**Background**

Spraying contractors and large farms treat fields that are too wet, steep or small for a tractor. They need an agricultural spraying quadcopter drone that two people can bring on a pickup, unfold, fill and fly. The operators fly their own fleets and pay for the repairs, and a machine that stands still in the season earns nothing. It is a middle-priced product.

**Goals**

- Carry 70 L (70 kg) of spray liquid.
- Spray up to 30 L/min, with the droplet size set in flight between 60 and 400 µm.
- Hover for 5 minutes at full weight with a fifth of the charge left.
- Peak thrust of at least 1.6 times the full weight.
- Weigh no more than 60 kg empty, with batteries, and be carried by two people.
- Fill from empty within a minute through one opening.
- Follow the ground and sense obstacles ahead.
- Fold, change batteries and take off the spraying equipment without tools.
- Change an arm, leg or rotor blade with hand tools, without heat or adhesive.
- Leave provision for a second pair of spray outlets.

**Constraints**

- Ready to fly: within 3.5 m by 3.5 m. Folded: within 1.25 m by 1.25 m and 0.9 m high.
- Survive a hard landing at full weight, with twice the weight taken by two feet.
- Supply at 48 V, to suit the operators' chargers.
- Withstand crop chemicals, dust and washing with a strong jet (IP66).
- 4,000 a year.

# The design

## What 124 kg asks of each rotor

Empty mass comes to 54 kg, so full weight is 124 kg × 9.81 = 1,216 N, or 304 N a rotor. I size the structure for 540 N, one rotor's peak thrust.

- At the fold, 582 mm from the rotor: 540 × 0.582 = 314 N m.
- At the frame's mouth, 838 mm from it: 540 × 0.838 = 453 N m.
- Hard landing: 1,216 × 2 / 2 = 1,216 N on each of two feet.

## Rotor size and fold place

| Choice | Taken | Alternative | Why it loses |
|---|---|---|---|
| Propeller | 1,524 mm | 1,200 mm | Ideal hover power rises by 27%; 6.0 minutes become 4.7 |
| | | 1,800 mm | At the same tip gap the spread is about 3.7 m |
| Fold | mid-arm, sideways | at the frame | Motors reach 665 mm fore and aft of the middle: 1.33 m |
| | | mid-arm, downward | The arm's end lies 671 mm from the fold, which is only 590 mm up |
| Spray gear | module on its own legs | tank built into the frame | It would have to be unbolted from the frame |
| Droplets | spinning discs | pressure nozzles | Droplet size would be tied to pressure and tip |

Motors stand 1,600 mm apart, which leaves about 75 mm between tips. Front arms fold back inside, and rear arms fold forward outside them.

## A fold that carries 314 N m

Arms are 50 × 2 mm 6061-T6 tube (section modulus 3,480 mm³). The worst section is at the frame's mouth: 453,000 / 3,480 = 130 MPa, against a yield of about 275 MPa.

The fold's two die-cast halves share a 10 mm steel pin beside the tube. When open, the outer half's sleeve beds in a tongue on the inner half, and a ring clamp with an over-centre lever closes round both. The load is a couple between the pin and the clamp, 66 mm apart: 314 / 0.066 = 4.8 kN at the clamp.

The tongue holds the sleeve from one side, so part of that force wedges them apart: 4.8 × 11 / 27 = 2.0 kN at peak, or 1.1 kN in hover, before friction. The clamp's rubber liner, squeezed by 0.9 mm, presses with an estimated 1.5 kN. Castings 0.3 mm off leave 1.5 × 0.6 / 0.9 = 1.0 kN, and rubber slackens with age, so even hover can come to rely on friction; peak thrust always does. A fold that gives way drops the aircraft, so the tongue must reach 11 mm further, to the sleeve's middle, where lift hardly wedges the halves apart; the clamp's ring must make room. The ring's new shape and the tongue's strength have to be worked out: its edge, 5 mm thick, would take the 4.8 kN square on. The lever still closes by hand, and I will proof-load the joint.

## Rotors without a gearbox

Each rotor needs about 21 N m at 1,500 rpm in full hover and 38 N m at 2,000 rpm. The direct-drive motor gives 22 N m rated and 40 N m peak. That is enough on paper, but the rated margin is thin on a hot day. A burnt winding would bring the aircraft down, so each stator needs a temperature sensor that orders a landing first. A full-weight hover in summer heat must show that it doesn't do so within the five minutes. The potted speed controller has no plug for a sensor: an input on its board and the lead's way there have to be worked out. Two 6004 bearings carry the 20 mm shaft.

Blades are PBT-GF30, which keeps its stiffness when wet, unlike nylon. They stay about 6 mm thick to three quarters of the span to resist flutter. A blade of about 0.4 kg pulls 0.4 × 0.36 × 209² = 6.3 kN at 2,000 rpm, so the clamp that holds both blades is forged. It rocks 5° each way on one cross pin, against rubber bumpers.

## Platform above, tank below

Box beams of 25 × 75 × 3 mm are bolted into forked corner extrusions. At peak thrust a beam end sees about 360 N m; four M6 bolts, 30.5 mm from their common centre, take 360 / (4 × 0.0305) = 3 kN each in double shear.

Four toggle latches hold the module. With about 80 kg hanging at 17.4 m/s² (peak thrust over full mass), each carries 350 N of its rated 1 kN.

Legs are 30 × 1.5 mm tube, leaning out 25°. The tank lies on two rails between them. Two carrying bars stand on the frame.

## From tank to droplet

Each side has its own pump and disc, so each flow can be set alone. A flexible-impeller pump moves 7.3 cm³ a turn: 7.3 × 2,500 rpm = 18 L/min, so it must keep 82% of that to deliver 15. The line needs an estimated 1.7 bar. One vane seals about 1.1 bar and the cam 2 bar, so the vanes on the long way round must share the pressure.

Flinging 15 L/min off a 72 mm disc at 3,100 rpm takes 0.25 × 325 × 0.036² = 0.105 N m, just above what a motor rated at 0.1 N m can keep up, so I take one rated at 0.13 N m, which weighs 250 g. At 16,000 rpm the rim runs at 60 m/s, and 150 W then serves 150 / 60² = 0.042 kg/s. The finest droplets are limited to less than 3 L/min a disc. At 15 L/min they would take 0.25 × 60² = 900 W a disc: is fine spray at low flow enough for you?

## Power and water

Two 48 V, 20 Ah packs in parallel feed four controllers at 80 A each: 40 Ah / 320 A = 7.5 minutes, or 6.0 with a fifth left. Power leads are AWG6 to the arms and AWG2 to the packs. The arms' leads run inside the tubes, with rubber guides at the fold, beside a 12 mm hose in the rear arms. Speed controllers are potted; the flight controller, payload hub and pump drivers sit behind gaskets. The power hub is varnished, with sealant over its lugs and plugs, under a cover with lead seals. Pump and nozzle motors, the rotor motors' stators and magnet rings, batteries, radars, antennas, valves, latches and connectors are bought.

## What 4,000 a year pays for

| Pieces | Material | Process | What it asks of the shape |
|---|---|---|---|
| Arms, legs, rails, bars, beams | 6061-T6 | sawn stock, drilled | constant section |
| Frame corners, motor brackets | 6061-T6 | extruded, sawn, drilled | constant section, with slits that bolts draw shut |
| Fold halves, motor base and bell, speed controller cases | A380 | die-cast, machined at fits | draft, even walls |
| Blade clamps | 6061-T6 | forged, milled | draft from mid-height |
| Covers, collars | 5052-H32 | stamped | flat |
| Nose frame | 5052-H32 | laser-cut, bent | one thickness |
| Mounts, leg fittings, covers | PA6-GF30 | injection-moulded | thin walls, open hollows |
| Blades | PBT-GF30 | injection-moulded | grooves that core the root |
| Tank | HDPE | rotationally moulded | 3 mm wall, blind bosses for inserts |
| Threaded neck rings | HDPE | injection-moulded, welded on | a sharp thread, which rotational moulding can't give |
| Pump bodies, filter bowl | PP-GF30 | injection-moulded | slides for ports or hollow |
| Seals, gaskets | EPDM, foam, FKM | die-cut | flat |

## Order of work, and of repair

The module's frame is welded, then takes the legs and the tank with its pumps. The platform is bolted up separately, with arms and motors, and set on four locating posts. Latches, cable cover, hood, batteries and propellers follow.

Arm tubes sit in slit sockets with cross bolts. A leg comes out with five bolts, and a blade with one pin. The spray rod's tube is glued into its fittings, so a broken rod is changed whole.

## Check against the brief

| Target | Verdict |
|---|---|
| 70 L | not shown yet: about 73 L below the roof is an estimate, only 4% over; the volume has to be worked out with the mould's shrinkage, and the roof raised if it falls short |
| 30 L/min, 60 to 400 µm | to be tested; finest droplets only at low flow, which stays open until you answer |
| 5 min hover | charge met by calculation, 6.0 min with new packs and 5.0 once they have lost a sixth; the motors' heat is to be tested, once the stators have sensors |
| Thrust 1.6 × weight | missed: the rotors give 4 × 540 / 1,216 = 1.78 for seconds, but at 1.6, or 486 N a rotor, the folds are already wedged apart by 2.0 × 486 / 540 = 1.8 kN against the liner's 1.5 kN, and rely on friction |
| 60 kg empty, two carriers | met, 54 kg and two bars |
| Fill in a minute | met by calculation, with the other cap off to let the air out: a brim-full strainer passes 134 L/min at first and about 85 near the end |
| Ground and obstacle sensing | radars fitted; to be tested |
| Folding, batteries, spray gear without tools | folding and batteries met; spray gear missed: the module comes off by hand, since its latches and hose couplings open so, and the payload cable is held to it by three releasable ties, where plain ones would have to be cut; but the spray rods' leads are plugged in under the speed controllers' screwed lids; each rod needs a sealed plug and a hose coupling outside the arm, as wide inside as the hose, since the pump has little pressure to spare; where they can sit and still let the rod swing up has to be worked out |
| Arm, leg, blade with hand tools | leg and blade met, though blades are changed in balanced pairs; arm missed: its signal plug then needs fresh sealant, and its controller's lid screws fresh threadlocker; a plug with its own seal and self-locking screws must replace them |
| Second pair of outlets | met: front arms have mounts, holes and spare controller outlets |
| 3.5 m ready to fly | met, 3.12 m |
| Folded size | met, about 1.1 × 1.1 × 0.81 m |
| Hard landing | to be tested: leg tubes see 222 MPa of about 275, and the lower corner covers may dent, in which case they need thicker sheet |
| 48 V | voltage met, two 13S packs in parallel; whether your chargers suit them stays open: please tell me their end voltage and plug, since these packs fill to 54.6 V |
| IP66, chemicals | to be tested; the rotor motors are open for cooling, so sealed bearings and a coated winding have to be specified first |
| Middle price, at 4,000 a year | not costed; parts, tooling and assembly are still to be priced |

The model that follows doesn't have the longer tongues, the stators' sensors, the arms' sealed signal plugs and self-locking lid screws, the rotor motors' sealed bearings and coated windings, or the spray rods' outside plugs and couplings. Please don't release it before the folds and the stators' sensors are done: either could bring the aircraft down on someone.

design.py (build123d, millimetres) builds the pieces and their assembly, and ends with product, the parts list, where each made piece names the folder of its shop programs. Its other words: bodies: what moves as one, the first standing still; joins: how the copies of a body hold; joints: a tree, each at 0 in the pose drawn; stops: copies that meet at the end of a range; cables: drawn only; order: each copy with the way it comes from, and how far; show: about six seconds of the product at work; bends: pressed aside as the other moves; carries: the load of its use; yearly: how many are made in a year; spec: the ratings, loads, sizes and flows of such a product; drives: what moves each axis; tools: tool points with their payload; balances: it walks, flies, swims or balances; harnesses: wires and cables with their ends, holds and runs, cut to length. Part 1 of 5:

FILE: design.py
"""Folding crop-spraying quadcopter with a 70 L tank. The nose points to -y."""
import math
from collections import defaultdict, namedtuple
from contextlib import contextmanager

from build123d import *


X, Y, Z = Vector(1, 0, 0), Vector(0, 1, 0), Vector(0, 0, 1)
CUT, KEEP = Mode.SUBTRACT, Mode.INTERSECT
BOTH = (1, -1)
DRAFT, FINE = 1.0, 0.6  # degrees on outer walls, and on ribs and in bores
PITCH = {3: 0.5, 4: 0.7, 5: 0.8, 6: 1.0, 8: 1.25}  # ISO 261 coarse
ACCESS = 8.5  # lets a screw's head through the near wall of a hollow section
RIVET_NUT = (6, 11)  # M4: hole, length
BARB = 0.4  # on fittings that snap into a wall
SNUG = {4: 4.2, 5: 5.2, 6: 6.2}  # for bolts in shear
CLEAR = {3: 3.4, 4: 4.5, 5: 5.5, 6: 6.6, 8: 9.0}  # ISO 273 medium
Bore = namedtuple("Bore", "at along d depth kind thread", defaults=("drill", 0))  # thread: its depth in a blind hole

# Arms: stations run along the arm from its root
ROOT_X, ROOT_Y, ARM_Z, ARM_ANGLE = 120, 209, 590, 41
TUBE_D, TUBE_WALL = 50, 2
TUBE_START, ROOT_BOLT, HINGE_AT, ESC_AT, CLIP_AT, ELBOW_AT, MOTOR_AT, LEAD_AT = -40, 43, 318, 719, 802, 888, 900, 912

# Frame
FRAME_H, BEAM_W, BEAM_WALL, BEAM_BOLT_Z = 75, 25, 3, 30  # each beam end carries 360 N m at peak thrust
SIDE_BEAM_X, SIDE_BEAM_END, CROSS_BEAM_Y, CROSS_BEAM_END = 110, 152, 216, 74  # inner face, half length
FORK_LAP, FORK_OUT, FORK_IN, FORK_PLAY, FORK_BOLTS = 28, 3, 6, 0.1, (10, 21)  # four M6 bolts draw each fork onto its beam, and carry 3 kN each in double shear
ROOT_SLIT = 4  # lets the root bolt draw the corner's front shut on the arm
CORNER_BACK, CORNER_FRONT, CORNER_HALF = -44, 62, 33
COVER_T, COVER_SCREWS, COLLAR_T, COLLAR_SCREW = 1.5, (-44, 44), 2.5, (26, 29)
DECK_Z = ARM_Z + FRAME_H / 2 + COVER_T
ANTENNA_Y, ANTENNA_SEAT, ANTENNA_H = 19, 76, 55
HANDLE_Z, HANDLE_D, HANDLE_END = 112, 25, 131
HANDLE_BOLT = 121
BATTERY_Y, BATTERY_SEAT, BATTERY_HALF, GUIDE_H, GUIDE_SCREW = 73, 630, 78, 40, (19, -22)
HASP_Y, HASP_SCREWS, HOOK_SCREW, COUPLER_SCREW = 108, (-22, -10), 9, (14, 27)

# Fold joint, about the point of the arm's axis beside the pin
PIN_OFFSET, HINGE_ROLL, FOLD_RANGE, FOLD_FRONT, FOLD_REAR = 22, 3, 140, 138, 124
SLEEVE_D, SOCKET_D, MOUTH, INNER_END, OUTER_END = 58, 50.2, 40, -106, 100
INNER_BOLTS, OUTER_BOLTS = (-73, -95), (90,)
CHEEK_IN, CHEEK_OUT, KNUCKLE_R, KNUCKLE_WALL, BARREL_R, NOSE_R = 28, 35, 37, 4, 13.5, 25.5
KNUCKLE_SWELL, TONGUE_EDGE, TONGUE_END, HORN_END, GUIDE_AT = (-43, -5), -11, 82, 91, (62, 78)
NOSE_SWELL, NOSE_ROOM, CHEEK_END = (16.5, 29), (21.7, 20), 50  # stations; half width and height of the wires' way
SLIT_W, INNER_SLIT, OUTER_SLIT = 3, 44, 21  # the cross bolts draw each sleeve shut on its tube
CLAMP_AT, TONGUE_R, JAW_R, JAW_RIB, LINER = 66, 34, 37, 47, (10, 4)
JAW_PIN, CATCH_PIN, LEVER_PIN = (2, -42), (-14, 42), (30, 34)
JAW_RANGE, LEVER_RANGE = 110, 104
PIN_D, BUSH_D, BUSH_L, BUSH_FLANGE = 10, 12, 8, 2
PIN_HEAD, HINGE_PIN, HUB_PIN, BLADE_PIN = (17, 4.5), (2 * CHEEK_OUT, 12), (55, 12), (28, 12)  # across and high; shank and M8 thread

# Speed controller, about the arm's axis
ESC_HALF, ESC_SIDE, ESC_FLOOR, ESC_RIM, ESC_DECK, ESC_TOP, ESC_WALL, ESC_GAP = 71, 37, -29.5, 52, 55, 70, 2.2, 0.3
ESC_SCREW, ESC_BOLT, ESC_BOARD_SCREW = (42, 36), (48, -31), (54, 25)
ESC_BOARD, ESC_PAD_T, FEED_HOLE, PHASE_PADS, NOZZLE_HOLE, DRAIN_AT, LAMP_AT = (128, 60), 2, -36, 42, 8, 58, -60
BULLET_D, BULLET_L, SOCKET_PIN, FEED_PITCH, PHASE_PITCH, POTTING_T, LIGHT_PIPE = 6, 12, 5, 9, 8, 2.9, 4
ESC_CAN_D, ESC_SIGNAL, ESC_OUTLET = 10, (FEED_HOLE - 9, 0), (38.4, -24.5)
ESC_CANS = [*((-36.1 + 11 * k, 24) for k in range(7)), (-37, -24), *((x, y) for x in (-46.8, -57.6) for y in (13.8, -13.8))]
BOARD_T, LID_WALL, LUG_T, LEAD_HOLE = 1.6, 1.8, 1.2, 8
CLIP_REACH, CLIP_W, CLIP_LIP, PHASE_Z = 98, 14, 73, 37  # each lip springs 1 as the other arm goes in
CLIP_DROOP = {-1: -7.3, 1: -1.1}  # front and rear, so that each jaw meets the other folded arm

# Motor, from its foot
BRACKET_HALF, BRACKET_SIDE, BRACKET_FLOOR, BRACKET_BORE, BRACKET_BOLT, MOTOR_Z, MOTOR_SCREW = 32, 28.5, -28, 50.6, 25, 75, (20, 38)
MOTOR_D, MOTOR_H, STATOR_BORE, STATOR_D, STACK = 155, 58, 110, 143, (13, 35)
RING, RING_BORE = (5, 41), 150
SHAFT_D, BEARING_D, BEARING_W, BEARING_Z = 20, 42, 12, (13, 33)  # bearing 6004
BEARING_SEAT = BEARING_D - 0.02  # N7
CIRCLIP_T, CIRCLIP_GROOVE = 1.2, 19  # DIN 471, 20 x 1.2
CAP_SCREW_R, CAP_SCREWS, END_SCREW, MOUNT_SCREW = 29, (45, 165, 285), (24, 40), (11, 23.5)

# Rotor head, from the top of the bell
HUB_SCREW, ROCK_Z, ROCK_RANGE, BLADE_Z, BUMPER_X = (29, 15), 43, 5, 31, 33
BLADE_BOLT, ROOT_T, WASHER_T, CLAMP_H, CLAMP_W, CLAMP_FLAT, CLAMP_BLOCK = 50, 15, 1.5, 30, 41, 19, 30
PROP_D, BLADE_RANGE, STOW_BLADE, STOW_TURN = 1524, 94, 91, {-1: -8, 1: 10}
BLADE_ROWS = [  # from the bolt: station, leading edge, chord, pitch, thickness, rise
    (30, 18, 36, 0, 15, 0), (48, 20, 42, 7, 13, 0.5), (75, 25, 60, 16, 9, 1.5), (105, 31, 84, 21, 6.6, 2.5), (140, 35, 98, 21, 6.2, 4),
    (220, 37, 97, 17, 6.1, 7), (320, 37, 92, 13, 6.1, 9.5), (420, 35, 85, 11, 6.1, 11.5), (520, 32, 76, 9.5, 5.8, 13),
    (610, 28, 66, 8.5, 4.6, 14), (670, 21, 54, 7.5, 3.4, 14.5), (PROP_D / 2 - BLADE_BOLT, 11, 38, 7, 2.6, 14)]
# The section stays thick to three quarters of the span, for torsion: flutter begins near 2450 rpm, a fifth above top speed
CAMBER = 0.06  # a rotor lifts 310 N at 1500 rpm and 21 N m, and 550 N at 2000 rpm and 38 N m

# Spray rod, from its pivot
ROD_PIVOT, ROD_LEAN, ROD_RANGE, MOUNT_T = (0, 9, -70), 8, 98, 6
ROD_TUBE_D, ROD_TUBE, ROD_SCREWS = 32, (-190, -75), (-98, -177)
NOZZLE_D, NOZZLE, NOZZLE_SCREW_Z, FEED_Z = 36, (-292, -222), -246, -300
FEED_SCREW, FEED_PORT, VALVE_Y, VALVE_TOP = 11.5, 10, -31, -180
ARM_HOSE, FITTING_BORE, TANK_HOSE, ELBOW_D = 12, 7.5, 16, 14  # 15 L/min needs about 1.7 bar from sump to disc
DISC_D, DISC_Z = 72, -319

# Spray module
MODULE_X, MODULE_Y, MODULE_Z, MODULE_TUBE = 125, 232, 509, 30
LEG_D, LEG_LEAN, LEG_SLEEVE, LEG_TOP, FOOT_D, CORNER_BOLT, LEG_FLANGE = 30, 25, 37, 30, 42, 42, 5
SOCKET_SLEEVE, LEG_BORE, WASHER_M5 = 38, 30.2, (15, 5.3, 1.2)  # ISO 7093
LEG_REACH = (MODULE_Z - FOOT_D / 2) / math.cos(math.radians(LEG_LEAN))
LEG_TO_RAIL = math.degrees(math.acos(math.sin(math.radians(LEG_LEAN)) * math.sin(math.radians(45))))
TEE_AT, TEE_BOLT, SOCKET_BOLT, FOOT_BOLTS, FOOT_SEAT, FOOT_HALF, FOOT_BORE = 321, 34, 72, (34, 86), 22, 42, 36
RAIL_D, RAIL_WALL, RAIL_SEAT, RAIL_BOLT, TANK_SCREW_Y = 25, 2.5, 24, 50, 160
RAIL_OUT = TEE_AT * math.cos(math.radians(LEG_TO_RAIL))
RAIL_X, RAIL_Y, RAIL_Z = MODULE_X + RAIL_OUT, MODULE_Y + RAIL_OUT, MODULE_Z - TEE_AT * math.cos(math.radians(LEG_LEAN))
WING_SLOPE = math.degrees(math.atan(RAIL_OUT / (MODULE_Z - RAIL_Z)))  # square to the legs, seen from the front
TANK_WALL, TANK_HALF, WING_TOP, BELLY_Z, WELL_Z, SUMP_Z, RISER_Z = 3, 460, 440, 205, 390, 122, 450
TANK_BACK, TANK_FRONT, WELL_FRONT, WING_TIP_R, WING_TAPER = 185, -330, -170, 160, 22
KEEL_STEP, KEEL_LEAN, KEEL_BLEND = (354, 390), (16, 6), 10  # foot and top of the step round the keel's bow, and the wall's lean above each
RECESS, RECESS_DEPTH, RECESS_SLOPE = (35, 308, 383), 18, 40  # its floor: half width, bottom, top
LEVEL_MARKS, MARK = (300, 331, 361, 391), (30, 5, 0.7)  # 30, 40, 50 and 60 L, sunk into the back of each wing
FILL_X, FILL_D, FILL_TOP, FILL_BORE, SEAL_T = 334, 210, 472, 182, 3
NECK_D, RING_LIP, RING_H, THREAD_R, THREAD_Z, CAP_LEAD = 198, 2, 19, (101.8, 104.6), -12, 12  # two starts
NECK_TOP = FILL_TOP - RING_LIP
SUMP_D, SUMP_END, SUMP_BORE, FILTER_EAR, OUTLET = 56, 103, 30.5, 30, (11, 48, 72)
LEVEL_Y, LEVEL_BORE, OUTLET_BORE, PORT_BORE = -262, 24, 8, 7.8
PUMP_AT, CHAMBER_D, CHAMBER_L, CAM_R, PORT_X, PORT_END, PUMP_FOOT = (42, 122, BELLY_Z - 28), 36, 30, 15, 14, -44, 31  # 7.3 cm3 a turn
PUMP_EARS = [(0, 23.5), (-23, -11), (23, -11)]
MOTOR_EARS = [(25.5 * math.cos(math.radians(a)), 25.5 * math.sin(math.radians(a))) for a in (15, 165, 270)]
PUMP_FACE, PUMP_END, PUMP_BOARD, PUMP_BOARD_SCREW, PUMP_POST = 22, 83, 45, 18, 4
BOX_Z, BOX, BOX_EAR, BOX_SCREW, SOCKET_PITCH, SOCKET_H = 262, (104, 68, 12), 60, (45, 27), (29, 30), 22
BOX_BOARD, BOX_LID_H, PUMP_COVER_H = (98, 62), 19, 22
VENT_AT, VENT_HOLE, VENT_D, VENT_T = (-SOCKET_PITCH[0] / 2, 0), 3, 10, 0.3
M8_BARREL, PAYLOAD_BARREL, M8_THREAD, SOCKET_FLANGE, SOCKET_SEAL_T = 10, 16, 6, 13.4, 1.5
VALVE_BLOCK_Z, RISER_X, RISER_Y, BLOCK_SCREW = 333, 85, TANK_BACK + 30, 62

# Power hub and nose
HUB_Z, HUB_BOARD, HUB_DEPTH, BUSBAR, BUSBAR_Y, RING_PITCH = 548, (72, 150), 20, (38, 46, 6), (37, -15), (12, 16)
HUB_BOARD_SCREW, HUB_EAR, HUB_TOP, BUSBAR_SCREW, PAYLOAD_HEADER = (0, -68), 83, 46, 8, (-27, -67)
NOSE_BOLT_X, NOSE_BOLT_Z = 18, (586, 614)
NOSE_HALF, NOSE_T, NOSE_FLOOR, NOSE_TOP, NOSE_END = 38, 2, 570, 644, -404
FC_Y, FC_BOARD, FC_SCREW, WIFI_AT, WIFI_JACK = -316, (60, 104), (24, 46), (-16, 28), (6, 7, 3.2)
FC_CASE, FC_WALL, FC_SEAT, FC_EAR, FC_DAMPER, FC_DAMPER_AT = (64.6, 112, 28), 1.7, 8, (26, 58.5), (12, 5), (24, 34)
FC_FOAM, FC_LID_GAP, FC_SEAL, FC_WIRES_Z = 2, 1.4, (44, 14, 2), 22.5
FC_FRONT_BORES, FC_REAR_BORES = {12: 3, 0: 2.4, -11: 2.4}, {0: 4.2, 11: 1.2, -11: 1.2, 15: 1.2, -15: 1.2}  # place: bore
HOOD_Z, HOOD_BACK, HOOD_FRONT, HOOD_WALL, HOOD_SCREW, HOOD_REAR_Z = 630, -160, -412, 2, (-358, 637), 646
RADAR_BOLTS, RADAR_SCREWS, RADAR_SIDE = ((-268, 614), (-312, 614)), ((-386, 625), (-404, 625)), -86
TERRAIN_Y, TERRAIN_SCREW, TERRAIN_CABLE, BEACON_SCREW = -362, 14, -388, (-394, 622)


def polar(r, angle):
    return r * math.cos(math.radians(angle)), r * math.sin(math.radians(angle))


def four(u, v):
    return [(a * u, b * v) for a in BOTH for b in BOTH]


def both_sides(half):
    """Completes an outline of (u, v, radius) corners by its mirror image."""
    return half + [(-u, v, r) for u, v, r in reversed(half)]


def above_and_below(half):
    return half + [(u, -v, r) for u, v, r in reversed(half)]


def slope(angle):
    return math.tan(math.radians(angle))


def at_x(x):
    """A sketch plane with (y, z) as its axes."""
    return Plane.YZ.offset(x)


def at_y(y):
    """A sketch plane with (x, z) as its axes."""
    return Plane.XZ.offset(-y)


def at_z(z):
    return Plane.XY.offset(z)


def outline(points, plane=Plane.XY):
    """A closed sketch through (u, v) corners; a third number rounds that corner."""
    with BuildSketch(plane) as sketch:
        Polygon(*[p[:2] for p in points], align=None)
        for u, v, radius in (p for p in points if len(p) > 2 and p[2] > 0):
            fillet(sketch.vertices().sort_by_distance((u, v, 0))[0], radius)
    return sketch.sketch


def rect(u0, u1, v0, v1, radius=0, plane=Plane.XY):
    return outline([(u0, v0, radius), (u1, v0, radius), (u1, v1, radius), (u0, v1, radius)], plane)


def pad(sketch, reach, angle=0.0, both=False, mode=Mode.ADD):
    """Extrudes a sketch by the vector reach, to one side or both; its sides lean in by the draft angle."""
    solids = []
    for face in [f for s in (sketch if isinstance(sketch, list) else [sketch]) for f in s.faces()]:
        for way in (reach, -reach) if both else (reach,):
            solid = Solid.extrude(face, way)
            if angle:
                sides = [f for f in solid.faces() if abs(f.normal_at().dot(way.normalized())) < 1e-4]
                solid = solid.draft(sides, Plane(face.center(), z_dir=way), angle)
            solids.append(solid)
    add(solids, mode=mode)


def block(x0, x1, y0, y1, z0, z1, mode=Mode.ADD):
    add(Solid.make_box(abs(x1 - x0), abs(y1 - y0), abs(z1 - z0), Plane((min(x0, x1), min(y0, y1), min(z0, z1)))), mode=mode)


def pin(at, reach, d, angle=0.0, mode=Mode.ADD):
    """A round boss or hole from a point, or from each of a list, along the vector reach, narrowing by the draft angle."""
    planes, far = [Plane(p, z_dir=reach) for p in (at if isinstance(at, list) else [at])], d / 2 - reach.length * slope(angle)
    add([Solid.make_cone(d / 2, far, reach.length, p) if angle else Solid.make_cylinder(d / 2, reach.length, p) for p in planes], mode=mode)


def turned(points, at=(0, 0, 0), along=Z, mode=Mode.ADD):
    """Revolves an outline of (radius, height) corners about an axis."""
    axis = Plane(at, z_dir=along)
    revolve(outline(points, Plane(at, x_dir=axis.x_dir, z_dir=-axis.y_dir)), Axis(at, along), mode=mode)


def drill(holes):
    tools = []
    for h in holes:
        r = h.d / 2
        core = r - PITCH.get(h.d, 0) / 2
        wall = [(r, h.thread), (core, h.thread), (core, h.depth), (0, h.depth + 0.6 * core)] if h.thread else [(r, h.depth), (0, h.depth)]
        half = Face(Wire.make_polygon([(u, 0, v) for u, v in [(0, 0), (r, 0), *wall]]))
        tools.append(Plane(h.at, z_dir=h.along) * Solid.revolve(half, 360, Axis.Z))
    add(tools, mode=CUT)


def across(centre, along, width, d, kind="drill"):
    """A hole right through a tube or boss of that width."""
    return Bore(Vector(centre) - Vector(along) * (width / 2), along, d, width, kind)


def barb(at, along, d, length):
    """A hose tail for a hose of bore d."""
    turned([(0, 0), (d / 2, 0), (d / 2, length - 6), (d / 2 + 0.7, length - 5.5), (d / 2 - 0.4, length), (0, length)], at, along)


# ---------------------------------------------------------------- frame

def plan(x, y, radius=0):
    """A point of the rear right corner's plan, in its arm's directions."""
    p = Vector(x - ROOT_X, y - ROOT_Y).rotate(Axis.Z, -ARM_ANGLE)
    return p.X, p.Y, radius


SIDE_FACE, CROSS_FACE, FORK_W = SIDE_BEAM_X + BEAM_W, CROSS_BEAM_Y + BEAM_W, FORK_OUT + BEAM_W + FORK_IN
SIDE_BOLTS = [(Vector(*plan(SIDE_FACE + FORK_OUT, SIDE_BEAM_END - u)[:2], s * BEAM_BOLT_Z), X.rotate(Axis.Z, -ARM_ANGLE)) for u in FORK_BOLTS for s in BOTH]
CROSS_BOLTS = [(Vector(*plan(CROSS_BEAM_END - u, CROSS_FACE + FORK_OUT)[:2], s * BEAM_BOLT_Z), Y.rotate(Axis.Z, -ARM_ANGLE)) for u in FORK_BOLTS for s in BOTH]
BEAM_BOLTS = SIDE_BOLTS + CROSS_BOLTS
CORNER_HOLES = [*(Bore(at, -out, SNUG[6], FORK_OUT) for at, out in BEAM_BOLTS), *(Bore(at - out * (FORK_W - FORK_IN), -out, 6, FORK_IN, "tap") for at, out in BEAM_BOLTS),
                across((ROOT_BOLT, 0, 0), Y, 2 * CORNER_HALF, SNUG[6]),
                *(Bore((*plan(ROOT_X, ROOT_Y + y)[:2], s * FRAME_H / 2), -Z * s, 5, 13, "tap", 11) for y in COVER_SCREWS for s in BOTH),
                *(Bore((CORNER_FRONT, y, z), -X, 4, 8, "tap") for y, z in four(*COLLAR_SCREW)),
                *(Bore((CORNER_BACK, y, z), X, 4, 10, "tap") for y, z in four(*COUPLER_SCREW))]
CORNER_MOUTH = 38


def corner_section():
    """A box for the arm, with a fork for each beam."""
    x0, x1, y0, y1 = SIDE_BEAM_X - FORK_IN, SIDE_FACE + FORK_OUT, CROSS_BEAM_Y - FORK_IN, CROSS_FACE + FORK_OUT
    side, cross = SIDE_BEAM_END - FORK_LAP, CROSS_BEAM_END - FORK_LAP
    with BuildSketch() as section:
        add(outline([(CORNER_BACK, -CORNER_HALF, 1.5), (CORNER_FRONT, -CORNER_HALF, 1.5), (CORNER_FRONT, CORNER_HALF, 1.5), (CORNER_BACK, CORNER_HALF, 4)]))
        add(outline([plan(x0, side, 1), plan(SIDE_BEAM_X - FORK_PLAY, side, 1), plan(SIDE_BEAM_X - FORK_PLAY, SIDE_BEAM_END), plan(SIDE_FACE + FORK_PLAY, SIDE_BEAM_END), plan(SIDE_FACE + FORK_PLAY, side, 1),
                     plan(x1, side, 1.5), plan(x1, 184), plan(x0, 166)]))
        add(outline([plan(cross, y0, 1), plan(73, y0), plan(113, y1), plan(cross, y1, 1.5), plan(cross, CROSS_FACE + FORK_PLAY, 1), plan(CROSS_BEAM_END, CROSS_FACE + FORK_PLAY),
                     plan(CROSS_BEAM_END, CROSS_BEAM_Y - FORK_PLAY), plan(cross, CROSS_BEAM_Y - FORK_PLAY, 1)]))
        add(rect(CORNER_BACK + 10, CORNER_FRONT - 8, 3 - CORNER_HALF, CORNER_HALF - 3, 1.5), mode=CUT)
        add(outline([plan(118, 155, 1.5), plan(SIDE_FACE, 155, 1.5), plan(SIDE_FACE, 176, 1.5)]), mode=CUT)
        add(outline([plan(77, 216, 1.5), plan(106, CROSS_FACE, 1.5), plan(77, CROSS_FACE, 1.5)]), mode=CUT)
        with Locations(*[plan(ROOT_X, ROOT_Y + y)[:2] for y in COVER_SCREWS]):
            Circle(5)
        add([rect(ROOT_BOLT - 6, ROOT_BOLT + 6, s * 23, s * (CORNER_HALF - 1), 1.5) for s in BOTH])  # the root bolt presses these on the arm
    return section.sketch


def make_corner():
    with BuildPart() as part:
        extrude(at_z(-FRAME_H / 2) * corner_section(), FRAME_H, Z)
        turned([(0, CORNER_BACK), (CORNER_MOUTH / 2, CORNER_BACK), (CORNER_MOUTH / 2, TUBE_START), (SOCKET_D / 2, TUBE_START), (SOCKET_D / 2, CORNER_FRONT - 0.6),
                (SOCKET_D / 2 + 0.6, CORNER_FRONT), (0, CORNER_FRONT)], along=X, mode=CUT)
        block(CORNER_FRONT - 9, CORNER_FRONT, -ROOT_SLIT / 2, ROOT_SLIT / 2, -FRAME_H / 2, FRAME_H / 2, CUT)
        drill(CORNER_HOLES)
    return part.part


def make_corner_cover():
    with BuildPart() as part:
        with BuildSketch():
            add(outline([(CORNER_FRONT, -CORNER_HALF, 2), plan(138, 181, 4), plan(138, SIDE_BEAM_END, 2), plan(104, SIDE_BEAM_END, 2), plan(104, 160.3, 4), (CORNER_BACK, CORNER_HALF, 2),
                         plan(64, 244, 2), plan(104, 244, 4), plan(113, 260, 5), plan(128.4, 260, 4), (CORNER_FRONT, CORNER_HALF, 2)]))
            with Locations(*[plan(ROOT_X, ROOT_Y + y)[:2] for y in COVER_SCREWS]):
                Circle(CLEAR[5] / 2, mode=CUT)
            with Locations(plan(MODULE_X, MODULE_Y)[:2]):
                Circle(8, mode=CUT)
        extrude(amount=COVER_T)
    return part.part


def make_root_collar():
    with BuildPart() as part:
        with BuildSketch():
            RectangleRounded(2 * CORNER_HALF, FRAME_H - 2, 6)
            Circle(TUBE_D / 2 + 0.2, mode=CUT)
            with Locations(*four(*COLLAR_SCREW)):
                Circle(CLEAR[4] / 2, mode=CUT)
        extrude(amount=COLLAR_T)
    return part.part


SIDE_BEAM_HOLES = [*(across((x, 0, z), Y, BEAM_W, SNUG[6]) for u in FORK_BOLTS for x, z in four(SIDE_BEAM_END - u, BEAM_BOLT_Z)),
                   *(across((x + u, 0, BATTERY_SEAT + GUIDE_SCREW[1] - ARM_Z), Y, BEAM_W, CLEAR[4]) for x, u in four(BATTERY_Y, GUIDE_SCREW[0])),
                   *(Bore((x + u, BEAM_W / 2, BATTERY_SEAT + GUIDE_SCREW[1] - ARM_Z), -Y, ACCESS, BEAM_WALL) for x, u in four(BATTERY_Y, GUIDE_SCREW[0])),
                   *(Bore((s * HASP_Y, BEAM_W / 2, z), -Y, RIVET_NUT[0], BEAM_WALL) for s in BOTH for z in HASP_SCREWS)]
CROSS_BEAM_HOLES = [*(across((x, 0, z), Y, BEAM_W, SNUG[6]) for u in FORK_BOLTS for x, z in four(CROSS_BEAM_END - u, BEAM_BOLT_Z)),
                    *(across((s * NOSE_BOLT_X, 0, z - ARM_Z), Y, BEAM_W, CLEAR[5]) for s in BOTH for z in NOSE_BOLT_Z)]


def make_beam(half, holes):
    with BuildPart() as part:
        with BuildSketch(at_x(-half)):
            RectangleRounded(BEAM_W, FRAME_H, BEAM_WALL)
            Rectangle(BEAM_W - 2 * BEAM_WALL, FRAME_H - 2 * BEAM_WALL, mode=CUT)
        extrude(amount=2 * half)
        drill(holes)
    return part.part


def make_side_beam():
    return make_beam(SIDE_BEAM_END, SIDE_BEAM_HOLES)


def make_cross_beam():
    return make_beam(CROSS_BEAM_END, CROSS_BEAM_HOLES)


HANDLE_MOUTH, HANDLE_THROAT = -100, [(-56, -1), (-79, 93, 10), (-110, 96), (-110, -1)]
HANDLE_MOUNT_HOLES = [across((0, HANDLE_BOLT - ROOT_Y, HANDLE_Z), X, 32, CLEAR[4]), Bore((0, HANDLE_MOUTH - 1, HANDLE_Z), Y, HANDLE_D, 5)]
HANDLE_BAR_HOLES = [across((s * HANDLE_BOLT, 0, 0), Y, HANDLE_D, CLEAR[4]) for s in BOTH]
HANDLE_HALF = 17.3 - HANDLE_Z * slope(DRAFT)


def make_handle_mount(raw=False):
    """A hollow horn for the carrying bar, with the antenna's post behind it."""
    with BuildPart() as part:
        for t, mode in ((0, Mode.ADD), (2.4, CUT)):
            with BuildPart(mode=mode) as shape:
                pad(outline([(HANDLE_MOUTH - 2 + t, 0), (HANDLE_MOUTH + t, 131 - t, 4 - t), (-72 - t / 2, 131 - t, 16 - t), (-12 - t / 2, 44 - t, 14 + t), (ANTENNA_Y, 44 - t), (ANTENNA_Y, 0)], at_x(-20)), X * 40)
                pad(rect(t - 17.3, 17.3 - t, -120, 40), Z * 140, DRAFT, mode=KEEP)
                fillet([e for e in shape.edges() if abs(e.center().X) > 5 and e.center().Z > 30], 3.6 - t)
                pin((0, ANTENNA_Y, 0), Z * (ANTENNA_SEAT - t), 37.4 - 2 * t, DRAFT)
        pad(outline(HANDLE_THROAT, at_x(-20)), X * 40, mode=CUT)
        well = COVER_SCREWS[0]
        with BuildPart():
            pad(rect(-7.6, 7.6, well - 8, well + 22, 7.5), Z * 110, -FINE)
            pad(outline([(-70, 0), (-70, 126.5), (-12, 42.5), (-12, 0)], at_x(-20)), X * 40, mode=KEEP)
        pad(rect(-5.4, 5.4, well - 5.8, well + 19.8, 5.3, at_z(4)), Z * 120, -FINE, mode=CUT)
        with BuildPart():
            pad(outline([(-16, 27), (16, 27), (7, 51, 5), (-7, 51, 5)]), Z * 4, 2)
            pin((0, ANTENNA_Y, 0), Z * 5, 35, mode=CUT)
        pin([(0, y, 0) for y in COVER_SCREWS], Z * 4, CLEAR[5], -1, CUT)
        pin((0, ANTENNA_Y, ANTENNA_SEAT), -Z * 3, 8.2, -1, CUT)
        if not raw:
            drill(HANDLE_MOUNT_HOLES)
    return part.part


def make_handle_bar():
    return make_tube(HANDLE_D, 1.5, (-HANDLE_END, HANDLE_END), HANDLE_BAR_HOLES)


def make_antenna():
    with BuildPart() as part:
        turned([(0, -13), (4, -13), (4, 0), (16, 0), (15, ANTENNA_H, 2.5), (0, ANTENNA_H)])
    return part.part


GUIDE_DEPTH = SIDE_BEAM_X - BATTERY_HALF - 0.3


def make_battery_guide():
    """Its back (x = 0) lies on the side beam; the battery's shoulder rests on its top (z = 0), and its rib runs in the battery's groove."""
    with BuildPart() as part:
        pad(rect(-32, 32, -GUIDE_H, 0.15, 4, Plane.YZ), -X * GUIDE_DEPTH, FINE)
        pad(rect(-6, 6, 3 - GUIDE_H, -3, 3, at_x(-GUIDE_DEPTH)), -X * 5, 10)
        pad(rect(-29.6, 29.6, 2.4 - GUIDE_H, -2.25, 2, Plane.YZ), -X * (GUIDE_DEPTH - 2.4), FINE, mode=CUT)
        pad(rect(-4, 4, 5 - GUIDE_H, -5, 1.5, at_x(2.4 - GUIDE_DEPTH)), -X * 5, 10, mode=CUT)
        pin([(0, s * GUIDE_SCREW[0], GUIDE_SCREW[1]) for s in BOTH], -X * (GUIDE_DEPTH - 2), 8, -FINE)
        pin([(0, s * GUIDE_SCREW[0], GUIDE_SCREW[1]) for s in BOTH], -X * (GUIDE_DEPTH - 3), 3.6, FINE, CUT)
    return part.part


SOCKET_LEAD, DATA_PIN = (-18, 12), (-22.5, 2)


def make_battery_socket():
    with BuildPart() as part:
        pad(rect(-32, 32, -GUIDE_H + 0.35, 0, 4, Plane.YZ), -X * GUIDE_DEPTH)
        pad(rect(-6, 6, 3 - GUIDE_H, -3, 3, at_x(-GUIDE_DEPTH)), -X * 5, 10)
        pad([rect(-24, -21, s * 14 - 8, s * 14 + 8) for s in BOTH], -Z * 15, mode=CUT)
        pin([(DATA_PIN[0], s * DATA_PIN[1], 0) for s in BOTH], -Z * 9, 1.5, mode=CUT)
        pin([(0, s * GUIDE_SCREW[0], GUIDE_SCREW[1]) for s in BOTH], -X * 16, 3.4, mode=CUT)
    return part.part


def pack_screws(mode):
    """The four screws by which the pack's maker fixes the top frame to the case"""
    for s, y in four(1, 54):
        pin((s * 80, y, 45), -X * s * 24, 5, mode=mode)


LATCH_PIVOT, LATCH_TOP, LATCH_T, LATCH_ARM, LATCH_ROOM, LATCH_BARB, LATCH_RANGE = (76, 0, -110), 55, 4, (9, 27), 8.7, 2.5, 3


def make_battery():
    """The case with its cooling slots, shoulders, a pocket for a latch in each side, and the contacts on its +x side."""
    with BuildPart() as part:
        pad(rect(-BATTERY_HALF, BATTERY_HALF, -69, 69, 18), -Z * 232)
        pad(outline(both_sides([(94, 0, 0), (94, 26, 4), (70, 30, 0), (66, 60, 5)]), at_y(-67)), Y * 134)
        pad([rect(s * BATTERY_HALF - 5.2, s * BATTERY_HALF + 5.2, -6.2, 6.2) for s in BOTH], -Z * 232, mode=CUT)
        pad([rect(x - 2, x + 2, s * 69 - 3, s * 69 + 3, 0, at_z(-30)) for x in range(-48, 49, 12) for s in BOTH], -Z * 180, mode=CUT)
        pad([rect(x - 2, x + 2, s * 40 - 16, s * 40 + 16, 0, at_z(60)) for x in range(-48, 49, 12) for s in BOTH], -Z * 3, mode=CUT)
        pad([rect(SIDE_BEAM_X - 24, SIDE_BEAM_X - 21, s * 14 - 8, s * 14 + 8) for s in BOTH], -Z * 14)
        pin([(SIDE_BEAM_X + DATA_PIN[0], s * DATA_PIN[1], 0) for s in BOTH], -Z * 8, 1.5)
        for s in BOTH:
            block(s * (BATTERY_HALF + 0.05), s * (BATTERY_HALF - LATCH_T - LATCH_ROOM), -LATCH_ARM[1] - 0.3, LATCH_ARM[1] + 0.3, LATCH_PIVOT[2] - 3, LATCH_TOP + 5, CUT)
            drill([across((s * LATCH_PIVOT[0], *LATCH_PIVOT[1:]), Y, 2 * LATCH_ARM[1] + 11, 2.1)])
        for side in BOTH:  # a panel with the power button and four charge lamps
            pad(rect(-36, 36, 38, 54, 6, at_y(side * 67)), -Y * side, mode=CUT)
            pin((side * 24, side * 66, 46), Y * side, 11)
            pad([rect(side * x - 3, side * x + 3, 44, 48, 1, at_y(side * 66)) for x in range(-26, 11, 12)], Y * side * 0.6)
        pack_screws(CUT)
    return part.part


def make_battery_latch():
    """The pack's own spring holds its barbs under the guide; squeezing the two finger plates below the handle frees the pack"""
    (inner, outer), face, back, foot = LATCH_ARM, BATTERY_HALF, BATTERY_HALF - LATCH_T, LATCH_PIVOT[2] - 2
    arm = [(back, foot, 1.9), (face, foot, 1.9), (face, -GUIDE_H - 8), (face + LATCH_BARB, 0.2 - GUIDE_H), (face, 0.2 - GUIDE_H), (face, LATCH_TOP, 1.5), (back, LATCH_TOP)]
    with BuildPart() as part:
        pad(outline([(back, 34), (face, 34), *arm[-2:]], Plane.XZ), Y * inner, both=True)
        for s in BOTH:
            pad(outline(arm, at_y(s * inner)), Y * s * (outer - inner))
            pin(Vector(LATCH_PIVOT) + Y * s * outer, Y * s * 5, 2)
    return part.part


def make_battery_handle():
    """The pack's top frame: bumpers, latch bar and carrying strap."""
    with BuildPart() as part:
        pad([outline([(s * 70.5, 30.2), (s * 94.5, 26.4, 3), (s * 94.5, 76, 10), (s * 52, 77, 4), (s * 50, 60), (s * 66.5, 60)], at_y(y)) for s in BOTH for y in (-69, 39)], Y * 30)
        pad([rect(s * 78 - 8, s * 78 + 8, 60, 74, 4, at_y(-40)) for s in BOTH], Y * 80)
        pad(rect(-9, 9, 60, 68, 2, at_x(-75)), X * 150)
        pad(outline([(-52, 66), (0, 94, 60), (52, 66), (42, 66), (0, 88, 55), (-42, 66)], at_y(-11)), Y * 22)
        pack_screws(Mode.ADD)
    return part.part


HOOK_Z = MODULE_Z - ARM_Z + 26


def make_hasp():
    """A toggle latch on the side beam's face (x = 0): base, lever and wire loop."""
    with BuildPart() as part:
        pad(rect(-11, 11, -28, 4, 2, Plane.YZ), X * 1.5)
        pad([outline([(0, -28), (14, -28, 4), (17, 16, 10), (34, 42, 2), (30, 45, 2), (8, 22, 6), (0, 2)], at_y(y)) for y in (-12, 10.5)], Y * 1.5)
        pad(outline([(16, 2), (17, 16, 10), (34, 42), (32.6, 43), (15.5, 16.5, 10), (14.5, 2)], at_y(-11)), Y * 22)
        with BuildSketch(at_x(8)):
            add(rect(-16, 16, HOOK_Z - 4, 0, 6))
            add(rect(-12, 12, HOOK_Z, -4, 2), mode=CUT)
        extrude(amount=4)
        pin([(0, 0, z) for z in HASP_SCREWS], X * 2, CLEAR[4], mode=CUT)
    return part.part


def make_hook():
    """The hasp's keeper, on the side of the module's frame."""
    seat = HOOK_Z + ARM_Z - MODULE_Z
    with BuildPart() as part:
        pad(rect(-16, 16, -8, 8, 3, Plane.YZ), X * 2)
        pad(outline([(0, 8), (0, seat + 2, 3), (9.5, seat + 2, 3), (9.5, seat - 3), (7.5, seat - 3), (7.5, seat), (2, seat, 1), (2, 8)], at_y(-8)), Y * 16)
        pin([(0, s * HOOK_SCREW, 0) for s in BOTH], X * 2, CLEAR[4], mode=CUT)
    return part.part


# ---------------------------------------------------------------- power hub and nose

HUB_BOARD_SCREWS = [*((0, y + s * BUSBAR_SCREW) for y in BUSBAR_Y for s in BOTH), HUB_BOARD_SCREW]
BUSBAR_RINGS = [(s * RING_PITCH[0], k * RING_PITCH[1]) for s in BOTH for k in (1, 0, -1)]
BUSBAR_HOLES = [*(Bore((x, y, BUSBAR[2]), -Z, 5, BUSBAR[2], "tap") for x, y in BUSBAR_RINGS), *(Bore((0, s * BUSBAR_SCREW, BUSBAR[2]), -Z, 4, BUSBAR[2]) for s in BOTH)]
LUG_SEAT, HUB_SEAL_X, HUB_SEAL_T = HUB_DEPTH + BOARD_T + BUSBAR[2], 36.2, 3
HUB_CABLES = {1: 7.2, 0: 7.2, -1: 10}  # by row of lugs: the front arm's, the rear arm's, the battery's
HUB_WALLS = [sum(BUSBAR_Y) / 2 + k * (BUSBAR_Y[0] - BUSBAR_Y[1] - 1) for k in (1, 0, -1)]


def make_hub_tray():
    with BuildPart() as part:
        pad(rect(-39.4, 39.4, -78.4, 78.4, 5), Z * HUB_DEPTH, DRAFT)
        pad(rect(-37, 37, -76, 76, 3, at_z(2)), Z * HUB_DEPTH, -DRAFT, mode=CUT)
        bosses = [(x, y, HUB_DEPTH) for x, y in HUB_BOARD_SCREWS + [(0, HUB_EAR), (0, -HUB_EAR)]]
        pad([rect(-1.2, 1.2, s * 79 - 2, s * 79 + 2) for s in BOTH], Z * (HUB_DEPTH - 1), FINE)
        pin(bosses, -Z * HUB_DEPTH, 7, -FINE)
        pin(bosses, -Z * (HUB_DEPTH - 2), 2.95, FINE, CUT)
        pin([(s * NOSE_BOLT_X, z - HUB_Z, 0) for s in BOTH for z in NOSE_BOLT_Z], Z * 2, CLEAR[5], -1, CUT)
    return part.part


HOOD_DRAFT = 4
HOOD_BOSS = HOOD_BACK - (HOOD_REAR_Z + 3.5 - HOOD_Z) * slope(HOOD_DRAFT) - HOOD_WALL + CROSS_BEAM_Y


def make_cable_cover():
    """Gives each busbar a chamber of its own, presses on the lead seals, and takes the hood's rear screw."""
    hood = HOOD_REAR_Z - HUB_Z
    with BuildPart() as part:
        pad(outline([(-39, -80, 6), (0, -95, 14), (39, -80, 6), (39, 78, 6), (8, hood + 6, 5), (-8, hood + 6, 5), (-39, 78, 6)], at_z(HUB_TOP - 2)), Z * 2, 3)
        for y, start, foot in zip(HUB_WALLS, (-HUB_SEAL_X, -HUB_SEAL_X, -23), (22.5, 22.5, 25.5)):  # the lowest wall clears a fuse, and ends at the payload's header
            pad(rect(start, HUB_SEAL_X, y - 0.8, y + 0.8, 0, at_z(HUB_TOP - 2)), Z * (foot + 2 - HUB_TOP), FINE)
        pin([(0, s * HUB_EAR, HUB_DEPTH) for s in BOTH], Z * (HUB_TOP - HUB_DEPTH - 1), 11.4, -DRAFT)
        pin([(0, s * HUB_EAR, HUB_DEPTH + 2) for s in BOTH], Z * 30, 7.6, -DRAFT, CUT)
        pin([(0, s * HUB_EAR, HUB_DEPTH) for s in BOTH], Z * 2, 3.8, -1, CUT)
        pin((0, hood, HOOD_BOSS), Z * (HUB_TOP - HOOD_BOSS), 7, -DRAFT)
        pin((0, hood, HOOD_BOSS), -Z * 12, 2.9, FINE, CUT)
    return part.part


def make_hub_lead_seal():
    """Shuts one side of the busbars' chambers against spray and grips each cable, which is threaded before its lug goes on"""
    with BuildPart() as part:
        pad(rect(HUB_WALLS[-1] - 1.5, HUB_WALLS[0] + 1.5, HUB_DEPTH, HUB_TOP - 1.8, 1), Z * HUB_SEAL_T)
        for row, d in HUB_CABLES.items():
            pin([(y + row * RING_PITCH[1], LUG_SEAT + d / 2, 0) for y in BUSBAR_Y], Z * HUB_SEAL_T, d, mode=CUT)
    return part.part


def make_hub_board():
    return make_board(HUB_BOARD, HUB_BOARD_SCREWS, d=3.7, pegs=[(PAYLOAD_HEADER[0] - 4.3, PAYLOAD_HEADER[1] + v) for v in (2.1, 21.9)], peg_d=3)  # Micro-Fit 2 x 9


def make_busbar(raw=False):
    with BuildPart() as part:
        with BuildSketch():
            RectangleRounded(*BUSBAR[:2], 3)
        extrude(amount=BUSBAR[2])
        if not raw:
            drill(BUSBAR_HOLES)
    return part.part


NOSE_TAB = (8, 578, 622)  # inner end, bottom, top
NOSE_FLOOR_HOLES = [*((s * TERRAIN_SCREW, TERRAIN_Y, CLEAR[3]) for s in BOTH), (0, TERRAIN_CABLE, 16)]
NOSE_SIDE_HOLES = [*((y, z, CLEAR[5]) for y, z in RADAR_BOLTS), (*BEACON_SCREW, CLEAR[3]), (*HOOD_SCREW, 2.8)]


def make_nose_frame():
    """A bent channel with two tabs on the front beam; in the aircraft's coordinates."""
    t, back = NOSE_T, -CROSS_FACE
    with BuildPart() as part:
        half = [(NOSE_HALF, NOSE_FLOOR, 2 * t), (NOSE_HALF, NOSE_TOP, 0), (NOSE_HALF - t, NOSE_TOP, 0), (NOSE_HALF - t, NOSE_FLOOR + t, t)]
        pad(outline(both_sides(half), at_y(NOSE_END)), Y * (back - 3 * t - NOSE_END))
        tab = [(NOSE_HALF, back - 3 * t, 0), (NOSE_HALF, back, 2 * t), (NOSE_TAB[0], back, 0), (NOSE_TAB[0], back - t, 0), (NOSE_HALF - t, back - t, t), (NOSE_HALF - t, back - 3 * t, 0)]
        pad([outline([(s * x, y, r) for x, y, r in tab], at_z(NOSE_TAB[1])) for s in BOTH], Z * (NOSE_TAB[2] - NOSE_TAB[1]))
        drill([*(Bore((x, y, NOSE_FLOOR), Z, d, t) for x, y, d in NOSE_FLOOR_HOLES), *(across((0, y, z), X, 2 * NOSE_HALF, d) for y, z, d in NOSE_SIDE_HOLES),
               *(Bore((s * NOSE_BOLT_X, back, z), -Y, CLEAR[5], t) for s in BOTH for z in NOSE_BOLT_Z)])
    return part.part


def make_flight_controller():
    return make_board(FC_BOARD, four(*FC_SCREW))


def make_controller_case():
    """The flight controller's tub, with a notch for the leads in each end. Its ears stop the lid when the foam is squeezed by 30%"""
    u, v, high = FC_CASE[0] / 2, FC_CASE[1] / 2, FC_CASE[2]
    ears, seats = [(x, y, high) for x, y in four(*FC_EAR)], [(x, y, FC_SEAT) for x, y in four(*FC_SCREW)]
    with BuildPart() as part:
        pad(rect(-u, u, -v, v, 3.5, at_z(high)), -Z * high, FINE)
        for reach in (Z * FC_LID_GAP, -Z * 9):
            pin(ears, reach, 6.2, FINE)
        pad(rect(FC_WALL - u, u - FC_WALL, FC_WALL - v, v - FC_WALL, 1.8, at_z(high)), Z * (FC_WALL - high), FINE, mode=CUT)
        pad(outline(both_sides([(17.5, FC_WIRES_Z - 4.5, 2), (18, high + 2, 0)]), Plane.XZ), Y * 70, both=True, mode=CUT)
        pin(seats, Z * (1 - FC_SEAT), 6.2, -FINE)
        pin(seats, Z * (FC_WALL - FC_SEAT), 2.4, FINE, CUT)
        pin([Vector(ear) + Z * FC_LID_GAP for ear in ears], -Z * 8.5, 2.4, FINE, CUT)
    return part.part


def make_controller_lid():
    u, v = FC_CASE[0] / 2, FC_EAR[1] + 3.5
    with BuildPart() as part:
        pad(rect(-u, u, -v, v, 4), Z * 2, 3)
        pad([rect(x - 0.7, x + 0.7, -54, 54, 0, at_z(2)) for x in (-FC_EAR[0], FC_EAR[0])], Z * 6, DRAFT)
        pin(four(*FC_EAR), Z * 2, 3.2, -1, CUT)
    return part.part


def make_controller_gasket():
    """A sheet under the whole lid; its tabs close on the lead seals."""
    with BuildPart() as part:
        with BuildSketch():
            RectangleRounded(*FC_CASE[:2], 1)
            RectangleRounded(FC_SEAL[0], FC_CASE[1] + 2 * FC_SEAL[2], 1)
        extrude(amount=FC_FOAM)
    return part.part


def make_lead_seal(bores):
    """Shuts a notch of the controller's case and grips each lead, which is threaded before its plug goes on"""
    wide, high, thick = FC_SEAL
    with BuildPart() as part:
        pad(rect(-wide / 2, wide / 2, FC_CASE[2] - high, FC_CASE[2], 1), Z * thick)
        for x, d in bores.items():
            pin((x, FC_WIRES_Z, 0), Z * thick, d, mode=CUT)
    return part.part


def make_front_lead_seal():
    return make_lead_seal(FC_FRONT_BORES)


def make_rear_lead_seal():
    return make_lead_seal(FC_REAR_BORES)


def make_damper():
    """On four of them the controller feels little above 120 Hz; the rotors' own tones are filtered out by their known speeds"""
    with BuildPart() as part:
        with BuildSketch():
            Rectangle(FC_DAMPER[0], FC_DAMPER[0])
        extrude(amount=FC_DAMPER[1])
    return part.part


HOOD_HALF = 46
HOOD_HOLES = [*(Bore((s * HOOD_HALF, *HOOD_SCREW), -X * s, 3.8, 3) for s in BOTH), Bore((0, HOOD_BACK, HOOD_REAR_Z), -Y, 3.8, 4)]


def hood_body(t):
    """The hood's outside, or with a wall t the room under it: a long ridge with a flare at the back."""
    with BuildPart() as shape:
        pad(rect(t - HOOD_HALF, HOOD_HALF - t, HOOD_FRONT + t, HOOD_BACK - t, 14 - t, at_z(HOOD_Z)), Z * 80, HOOD_DRAFT)
        pad(outline([(-150, 620), (-150, 702 - t), (-215, 700 - t, 400), (-350, 683 - t, 300), (-420, 668 - t), (-420, 620)], at_x(-60)), X * 120, mode=KEEP)
        fillet([e for e in shape.edges() if e.bounding_box().min.Z > HOOD_Z + 20], 6 - t)
        loft([outline([(t - w, back - t, 4), (w - t, back - t, 4), (w - t, knee + t / 2, 6), (inner, front + t), (-inner, front + t), (t - w, knee + t / 2, 6)], at_z(z))
              for z, w, inner, back, knee, front in ((HOOD_Z, 88, 40, -163, -222, -248), (646 - t / 2, 85, 38, -164.5, -220, -246), (692 - 1.5 * t, 36, 20, -168, -205, -225))], ruled=True)
    return shape.part


def hood_window():
    with BuildPart() as part:
        pad(rect(-31, 31, 637, 659, 6, at_y(HOOD_FRONT + 5)), -Y * 40, -2)
    return part.part


def hood_vents(side):
    with BuildPart() as part:
        pad([outline([(y, 641), (y + 4, 641), (y + 10, 657), (y + 6, 657)], at_x(side * (HOOD_HALF - 4.5))) for y in range(-335, -265, 9)], X * 8 * side, -2)
    return part.part


def make_hood(raw=False):
    with BuildPart() as part:
        add(hood_body(0))
        add(hood_body(HOOD_WALL), mode=CUT)
        with BuildPart():  # ribs that bear on the nose frame beside each screw
            pad([rect(*sorted((s * (NOSE_HALF + 0.15), s * 50)), y - 0.5, y + 0.5, 0, at_z(HOOD_Z)) for s in BOTH for y in (HOOD_SCREW[0] - 4, HOOD_SCREW[0] + 4)], Z * 55, -FINE)
            add(hood_body(HOOD_WALL / 2), mode=KEEP)
        add([hood_window(), hood_vents(1), hood_vents(-1)], mode=CUT)
        if not raw:
            drill(HOOD_HOLES)
    return part.part


def make_radar_bracket():
    """A hollow arm beside the nose, with two deep bosses that reach the nose frame."""
    side = outline([(-250, 598, 6), (-250, 668, 6), (-278, 668, 30), (-400, 644, 30), (-434, 642, 6), (-440, 622, 3), (-416.5, 622, 1), (-416.5, 610, 4), (-330, 598, 30)])
    with BuildPart() as part:
        pad(at_x(RADAR_SIDE) * side, X * 26, -1.5)
        pad(at_x(RADAR_SIDE + 2.2) * shrunk(side, 2), X * 26, -1.5, mode=CUT)
        pin([(RADAR_SIDE + 1, y, z) for y, z in RADAR_BOLTS], X * (-NOSE_HALF - RADAR_SIDE - 1), 19, 1.5)
        pin([(RADAR_SIDE, y, z) for y, z in RADAR_BOLTS], X * (-NOSE_HALF - RADAR_SIDE - 3), 14, 1.5, CUT)
        pin([(-NOSE_HALF, y, z) for y, z in RADAR_BOLTS] + [(RADAR_SIDE + 3, y, z) for y, z in RADAR_SCREWS], -X * 3, CLEAR[5], -2, CUT)
        pin((RADAR_SIDE + 3, *HOOD_SCREW), -X * 3, 9, -2, CUT)  # a driver reaches the hood's screw through it
    return part.part


RADAR_AXIS, RADAR_LEAD = (-468, 575), (0, -417, 592)

def make_radar():
    """The radome, and the finned drive head with the lamp and the forward camera."""
    y, z = RADAR_AXIS
    with BuildPart() as part:
        turned([(0, -46), (48, -46), (47, 132, 7), (0, 132)], (0, y, z), X)
        pad(outline([(-530, 524, 5), (-530, 616, 5), (-505, 621.5, 10), (-418, 621.5, 14), (-418, 528, 40), (-490, 522, 20)], at_x(-108)), X * 62)
        turned([(0, -108), (44, -108), (42, -113), (0, -113)], (0, y, z), X)
        pad([rect(y - math.sqrt(38 ** 2 - k ** 2), y + math.sqrt(38 ** 2 - k ** 2), z + k - 1.5, z + k + 1.5, 0, at_x(-113)) for k in range(-32, 33, 8)], -X * 7)
        pad(rect(-102, -52, 529, 611, 6, at_y(-530)), -Y * 3, 20)
        for height, d in ((591, 34), (551, 26)):
            turned([(0, 1.5), (d / 5, 2), (d / 4, 5), (d / 2 - 3, 5), (d / 2, 0), (0, 0)], (-77, -533, height), Y, CUT)
        pad(outline([(-440, 590), (-440, 621), (-420, 634, 6), (-378, 634, 6), (-378, 612, 6)], at_x(RADAR_SIDE)), -X * 7)
        pin([(RADAR_SIDE, *p) for p in RADAR_SCREWS], -X * 7, CLEAR[5], mode=CUT)
        pin(RADAR_LEAD, -Y * 10, 12)
        for x in (-40, 120):  # the radome's seams
            turned([(46.3, x), (49, x), (49, x + 1), (46.3, x + 1)], (0, y, z), X, CUT)
        for sink, d in ((1, 5.5), (2.5, 2.5)):  # the bezel's screws
            pin([(-77 + u, -533, 570 + v) for u, v in four(19, 35)], Y * sink, d, mode=CUT)
    return part.part


BEACON_LEAD = (0, -380, 626)


def make_upward_radar():
    """Looks up through the hood; its small status window sits in the hood's front."""
    with BuildPart() as part:
        pad(rect(NOSE_T - NOSE_HALF, NOSE_HALF - NOSE_T, 615, 661, 5, at_y(BEACON_LEAD[1])), -Y * 26.5)
        pad(rect(-8, 8, 646, 651, 2, at_y(BEACON_LEAD[1] - 26.5)), -Y * 0.5)
        drill([Bore((s * (NOSE_HALF - NOSE_T), *BEACON_SCREW), -X * s, 3, 8) for s in BOTH])
    return part.part


def make_terrain_module():
    with BuildPart() as part:
        pad(rect(-32, 32, -400, -330, 8, at_z(NOSE_FLOOR)), -Z * 24, 4)
        pin((0, -345, NOSE_FLOOR - 24), -Z * 3, 16, 10)
        pin([(s * TERRAIN_SCREW, TERRAIN_Y, NOSE_FLOOR) for s in BOTH], -Z * 8, 3, mode=CUT)
    return part.part


# ---------------------------------------------------------------- arms and fold joints

ARM_OUTLETS = ((ELBOW_AT, ELBOW_D), (LEAD_AT, LEAD_HOLE))  # for the nozzle's hose and lead; spare on the front arms


def hinge_bolt_holes(hand, stations):
    return [across((HINGE_AT + x, 0, 0), Vector(0, *polar(1, hand * HINGE_ROLL)), TUBE_D, SNUG[5]) for x in stations]


def inner_arm_holes(hand):
    return [across((ROOT_BOLT, 0, 0), Y, TUBE_D, SNUG[6]), *hinge_bolt_holes(hand, INNER_BOLTS)]


def outer_arm_holes(hand):
    return [*hinge_bolt_holes(hand, OUTER_BOLTS), *(across((MOTOR_AT + s * BRACKET_BOLT, 0, 0), Y, TUBE_D, SNUG[5]) for s in BOTH),
            Bore((ESC_AT + FEED_HOLE, 0, TUBE_D / 2), -Z, 25, 10), Bore((ESC_AT + NOZZLE_HOLE, 0, TUBE_D / 2), -Z, LEAD_HOLE, 4),
            *(Bore((x, 0, -TUBE_D / 2), Z, d + 1, 6) for x, d in ARM_OUTLETS)]


INNER_ARM = (TUBE_START, HINGE_AT - MOUTH)
OUTER_ARM = (HINGE_AT + MOUTH, MOTOR_AT + BRACKET_HALF)


def make_tube(d, wall, span, holes):
    with BuildPart() as part:
        with BuildSketch(at_x(span[0])):
            Circle(d / 2)
            Circle(d / 2 - wall, mode=CUT)
        extrude(amount=span[1] - span[0])
        drill(holes)
    return part.part


def make_inner_arm_ccw():
    return make_tube(TUBE_D, TUBE_WALL, INNER_ARM, inner_arm_holes(1))


def make_inner_arm_cw():
    return make_tube(TUBE_D, TUBE_WALL, INNER_ARM, inner_arm_holes(-1))


def make_outer_arm_ccw():
    return make_tube(TUBE_D, TUBE_WALL, OUTER_ARM, outer_arm_holes(1))


def make_outer_arm_cw():
    return make_tube(TUBE_D, TUBE_WALL, OUTER_ARM, outer_arm_holes(-1))


BOLT_PAD = SLEEVE_D / 2 + 1.5
KNUCKLE_PLAN = [(-110, -45), (130, -45), (130, TONGUE_EDGE), (MOUTH, TONGUE_EDGE, 4), (26, 12), (0, 32), (-110, 32)]
INNER_HINGE_HOLES = [across((0, PIN_OFFSET, 0), Z, 2 * CHEEK_OUT, PIN_D, "ream"), *(across((x, 0, 0), Y, 2 * BOLT_PAD, SNUG[5]) for x in INNER_BOLTS)]


def sleeve_slit(end, reach, hand=1):
    """On the underside only: in flight the tube pries at the top of the sleeve's mouth"""
    with BuildPart() as part:
        pad(rect(-SLIT_W / 2, SLIT_W / 2, -hand * 22, -hand * 32, 0, at_x(end)), X * reach, FINE)
    return part.part


def knuckle_room():
    """Takes the outer half's nose and the slack of the wires; in the tongue it beds the outer sleeve."""
    r, room = SLEEVE_D / 2 + 0.03, KNUCKLE_R - KNUCKLE_WALL
    with BuildPart() as part:
        turned([(0, -22), (r + 0.6, -22), (room, KNUCKLE_SWELL[1], 26), (room, 36, 6), (r, 43), (r, 79), (r + 3, HORN_END + 2), (0, HORN_END + 2)], along=X)
        pad(outline([(-20, -12), (34, -14), (42, TONGUE_EDGE + 1), (42, 45), (-20, 45)], at_z(-40)), Z * 80)
        pad(rect(-BARREL_R - 1.5, 110, -CHEEK_IN - 0.3, CHEEK_IN + 0.3, 1.5, at_y(40)), -Y * 80, FINE, mode=KEEP)
        pad(rect(-22, 0, -CHEEK_IN + 2, CHEEK_IN - 2, 0, at_y(SLEEVE_D / 2 + 0.2)), Y * 10, -10)
    return part.part


def make_inner_hinge(raw=False):
    """A slit sleeve for the inner arm, a round knuckle with two ears for the pin, and the horned tongue that the clamp closes round."""
    r = SLEEVE_D / 2
    with BuildPart() as part:
        turned([(0, INNER_END), (r, INNER_END, 1.5), (r, KNUCKLE_SWELL[0], 14), (KNUCKLE_R, KNUCKLE_SWELL[1], 30), (KNUCKLE_R, 44, 6),
                (TONGUE_R - 0.1, 48, 3), (TONGUE_R - 0.1, 77, 2), (TONGUE_R + 2, 80, 2), (KNUCKLE_R, HORN_END + 1), (0, HORN_END + 1)], along=X)
        pad(outline(KNUCKLE_PLAN, at_z(-40)), Z * 80, mode=KEEP)
        pad(outline(above_and_below([(-45, 45, 0), (0, KNUCKLE_R + 0.8, 0), (r + 0.2, 18.5, r - 1)]), at_x(-110)), X * 210, mode=KEEP)
        horn = [(HORN_END + 5, 40, 0), (TONGUE_END, 40, 0), (HORN_END, 33, 6), (HORN_END - 0.5, 18, 5), (TONGUE_END, 13, 6)]
        pad(outline(above_and_below(horn), Plane.XZ), -Y * 40, -FINE, mode=CUT)
        with BuildPart() as ears:
            pad(rect(-50, 50, -CHEEK_OUT, CHEEK_OUT, 0, Plane.XZ), Y * 45, FINE)
            pad(outline([(-20.5, 0), (-17, 36, 14), (8, 36, 14), (27, 13, 20), (32, 0)], at_z(-40)), Z * 80, mode=KEEP)
            fillet([e for e in creases(ears.part) if e.center().Y > 1], 2.5)
        add(knuckle_room(), mode=CUT)
        for x in INNER_BOLTS:
            for s in BOTH:
                pin((x, s * 22, 0), Y * s * (BOLT_PAD - 22), 13, 5)
        pin((-57, 26, 0), Y * 15.3, 11, 6)  # stop for the folded arm
        pin((CLAMP_AT, 1 - r, 0), -Y * 8, 8, -3, CUT)
        pin((INNER_END, 0, 0), X * (-BARREL_R - INNER_END), SOCKET_D - 0.5, FINE, CUT)
        if not raw:
            turned([(0, INNER_END), (SOCKET_D / 2 + 0.6, INNER_END), (SOCKET_D / 2, INNER_END + 0.6), (SOCKET_D / 2, -MOUTH), (0, -MOUTH)], along=X, mode=CUT)
            drill(INNER_HINGE_HOLES)
        add(sleeve_slit(INNER_END, INNER_SLIT), mode=CUT)
    return part.part


def make_mirrored_inner_hinge(raw=False):
    with BuildPart() as part:
        mirror(make_inner_hinge(raw), Plane.XY)
    return part.part


def outer_hinge_holes(hand):
    return [across((0, PIN_OFFSET, 0), Z, 2 * (CHEEK_IN - BUSH_FLANGE), BUSH_D, "ream"), *(across((x, 0, 0), Y, 2 * BOLT_PAD, SNUG[5]) for x in OUTER_BOLTS),
            *(across((CLAMP_AT, y, hand * z), X, 20, 5.98, "ream") for y, z in (JAW_PIN, LEVER_PIN))]
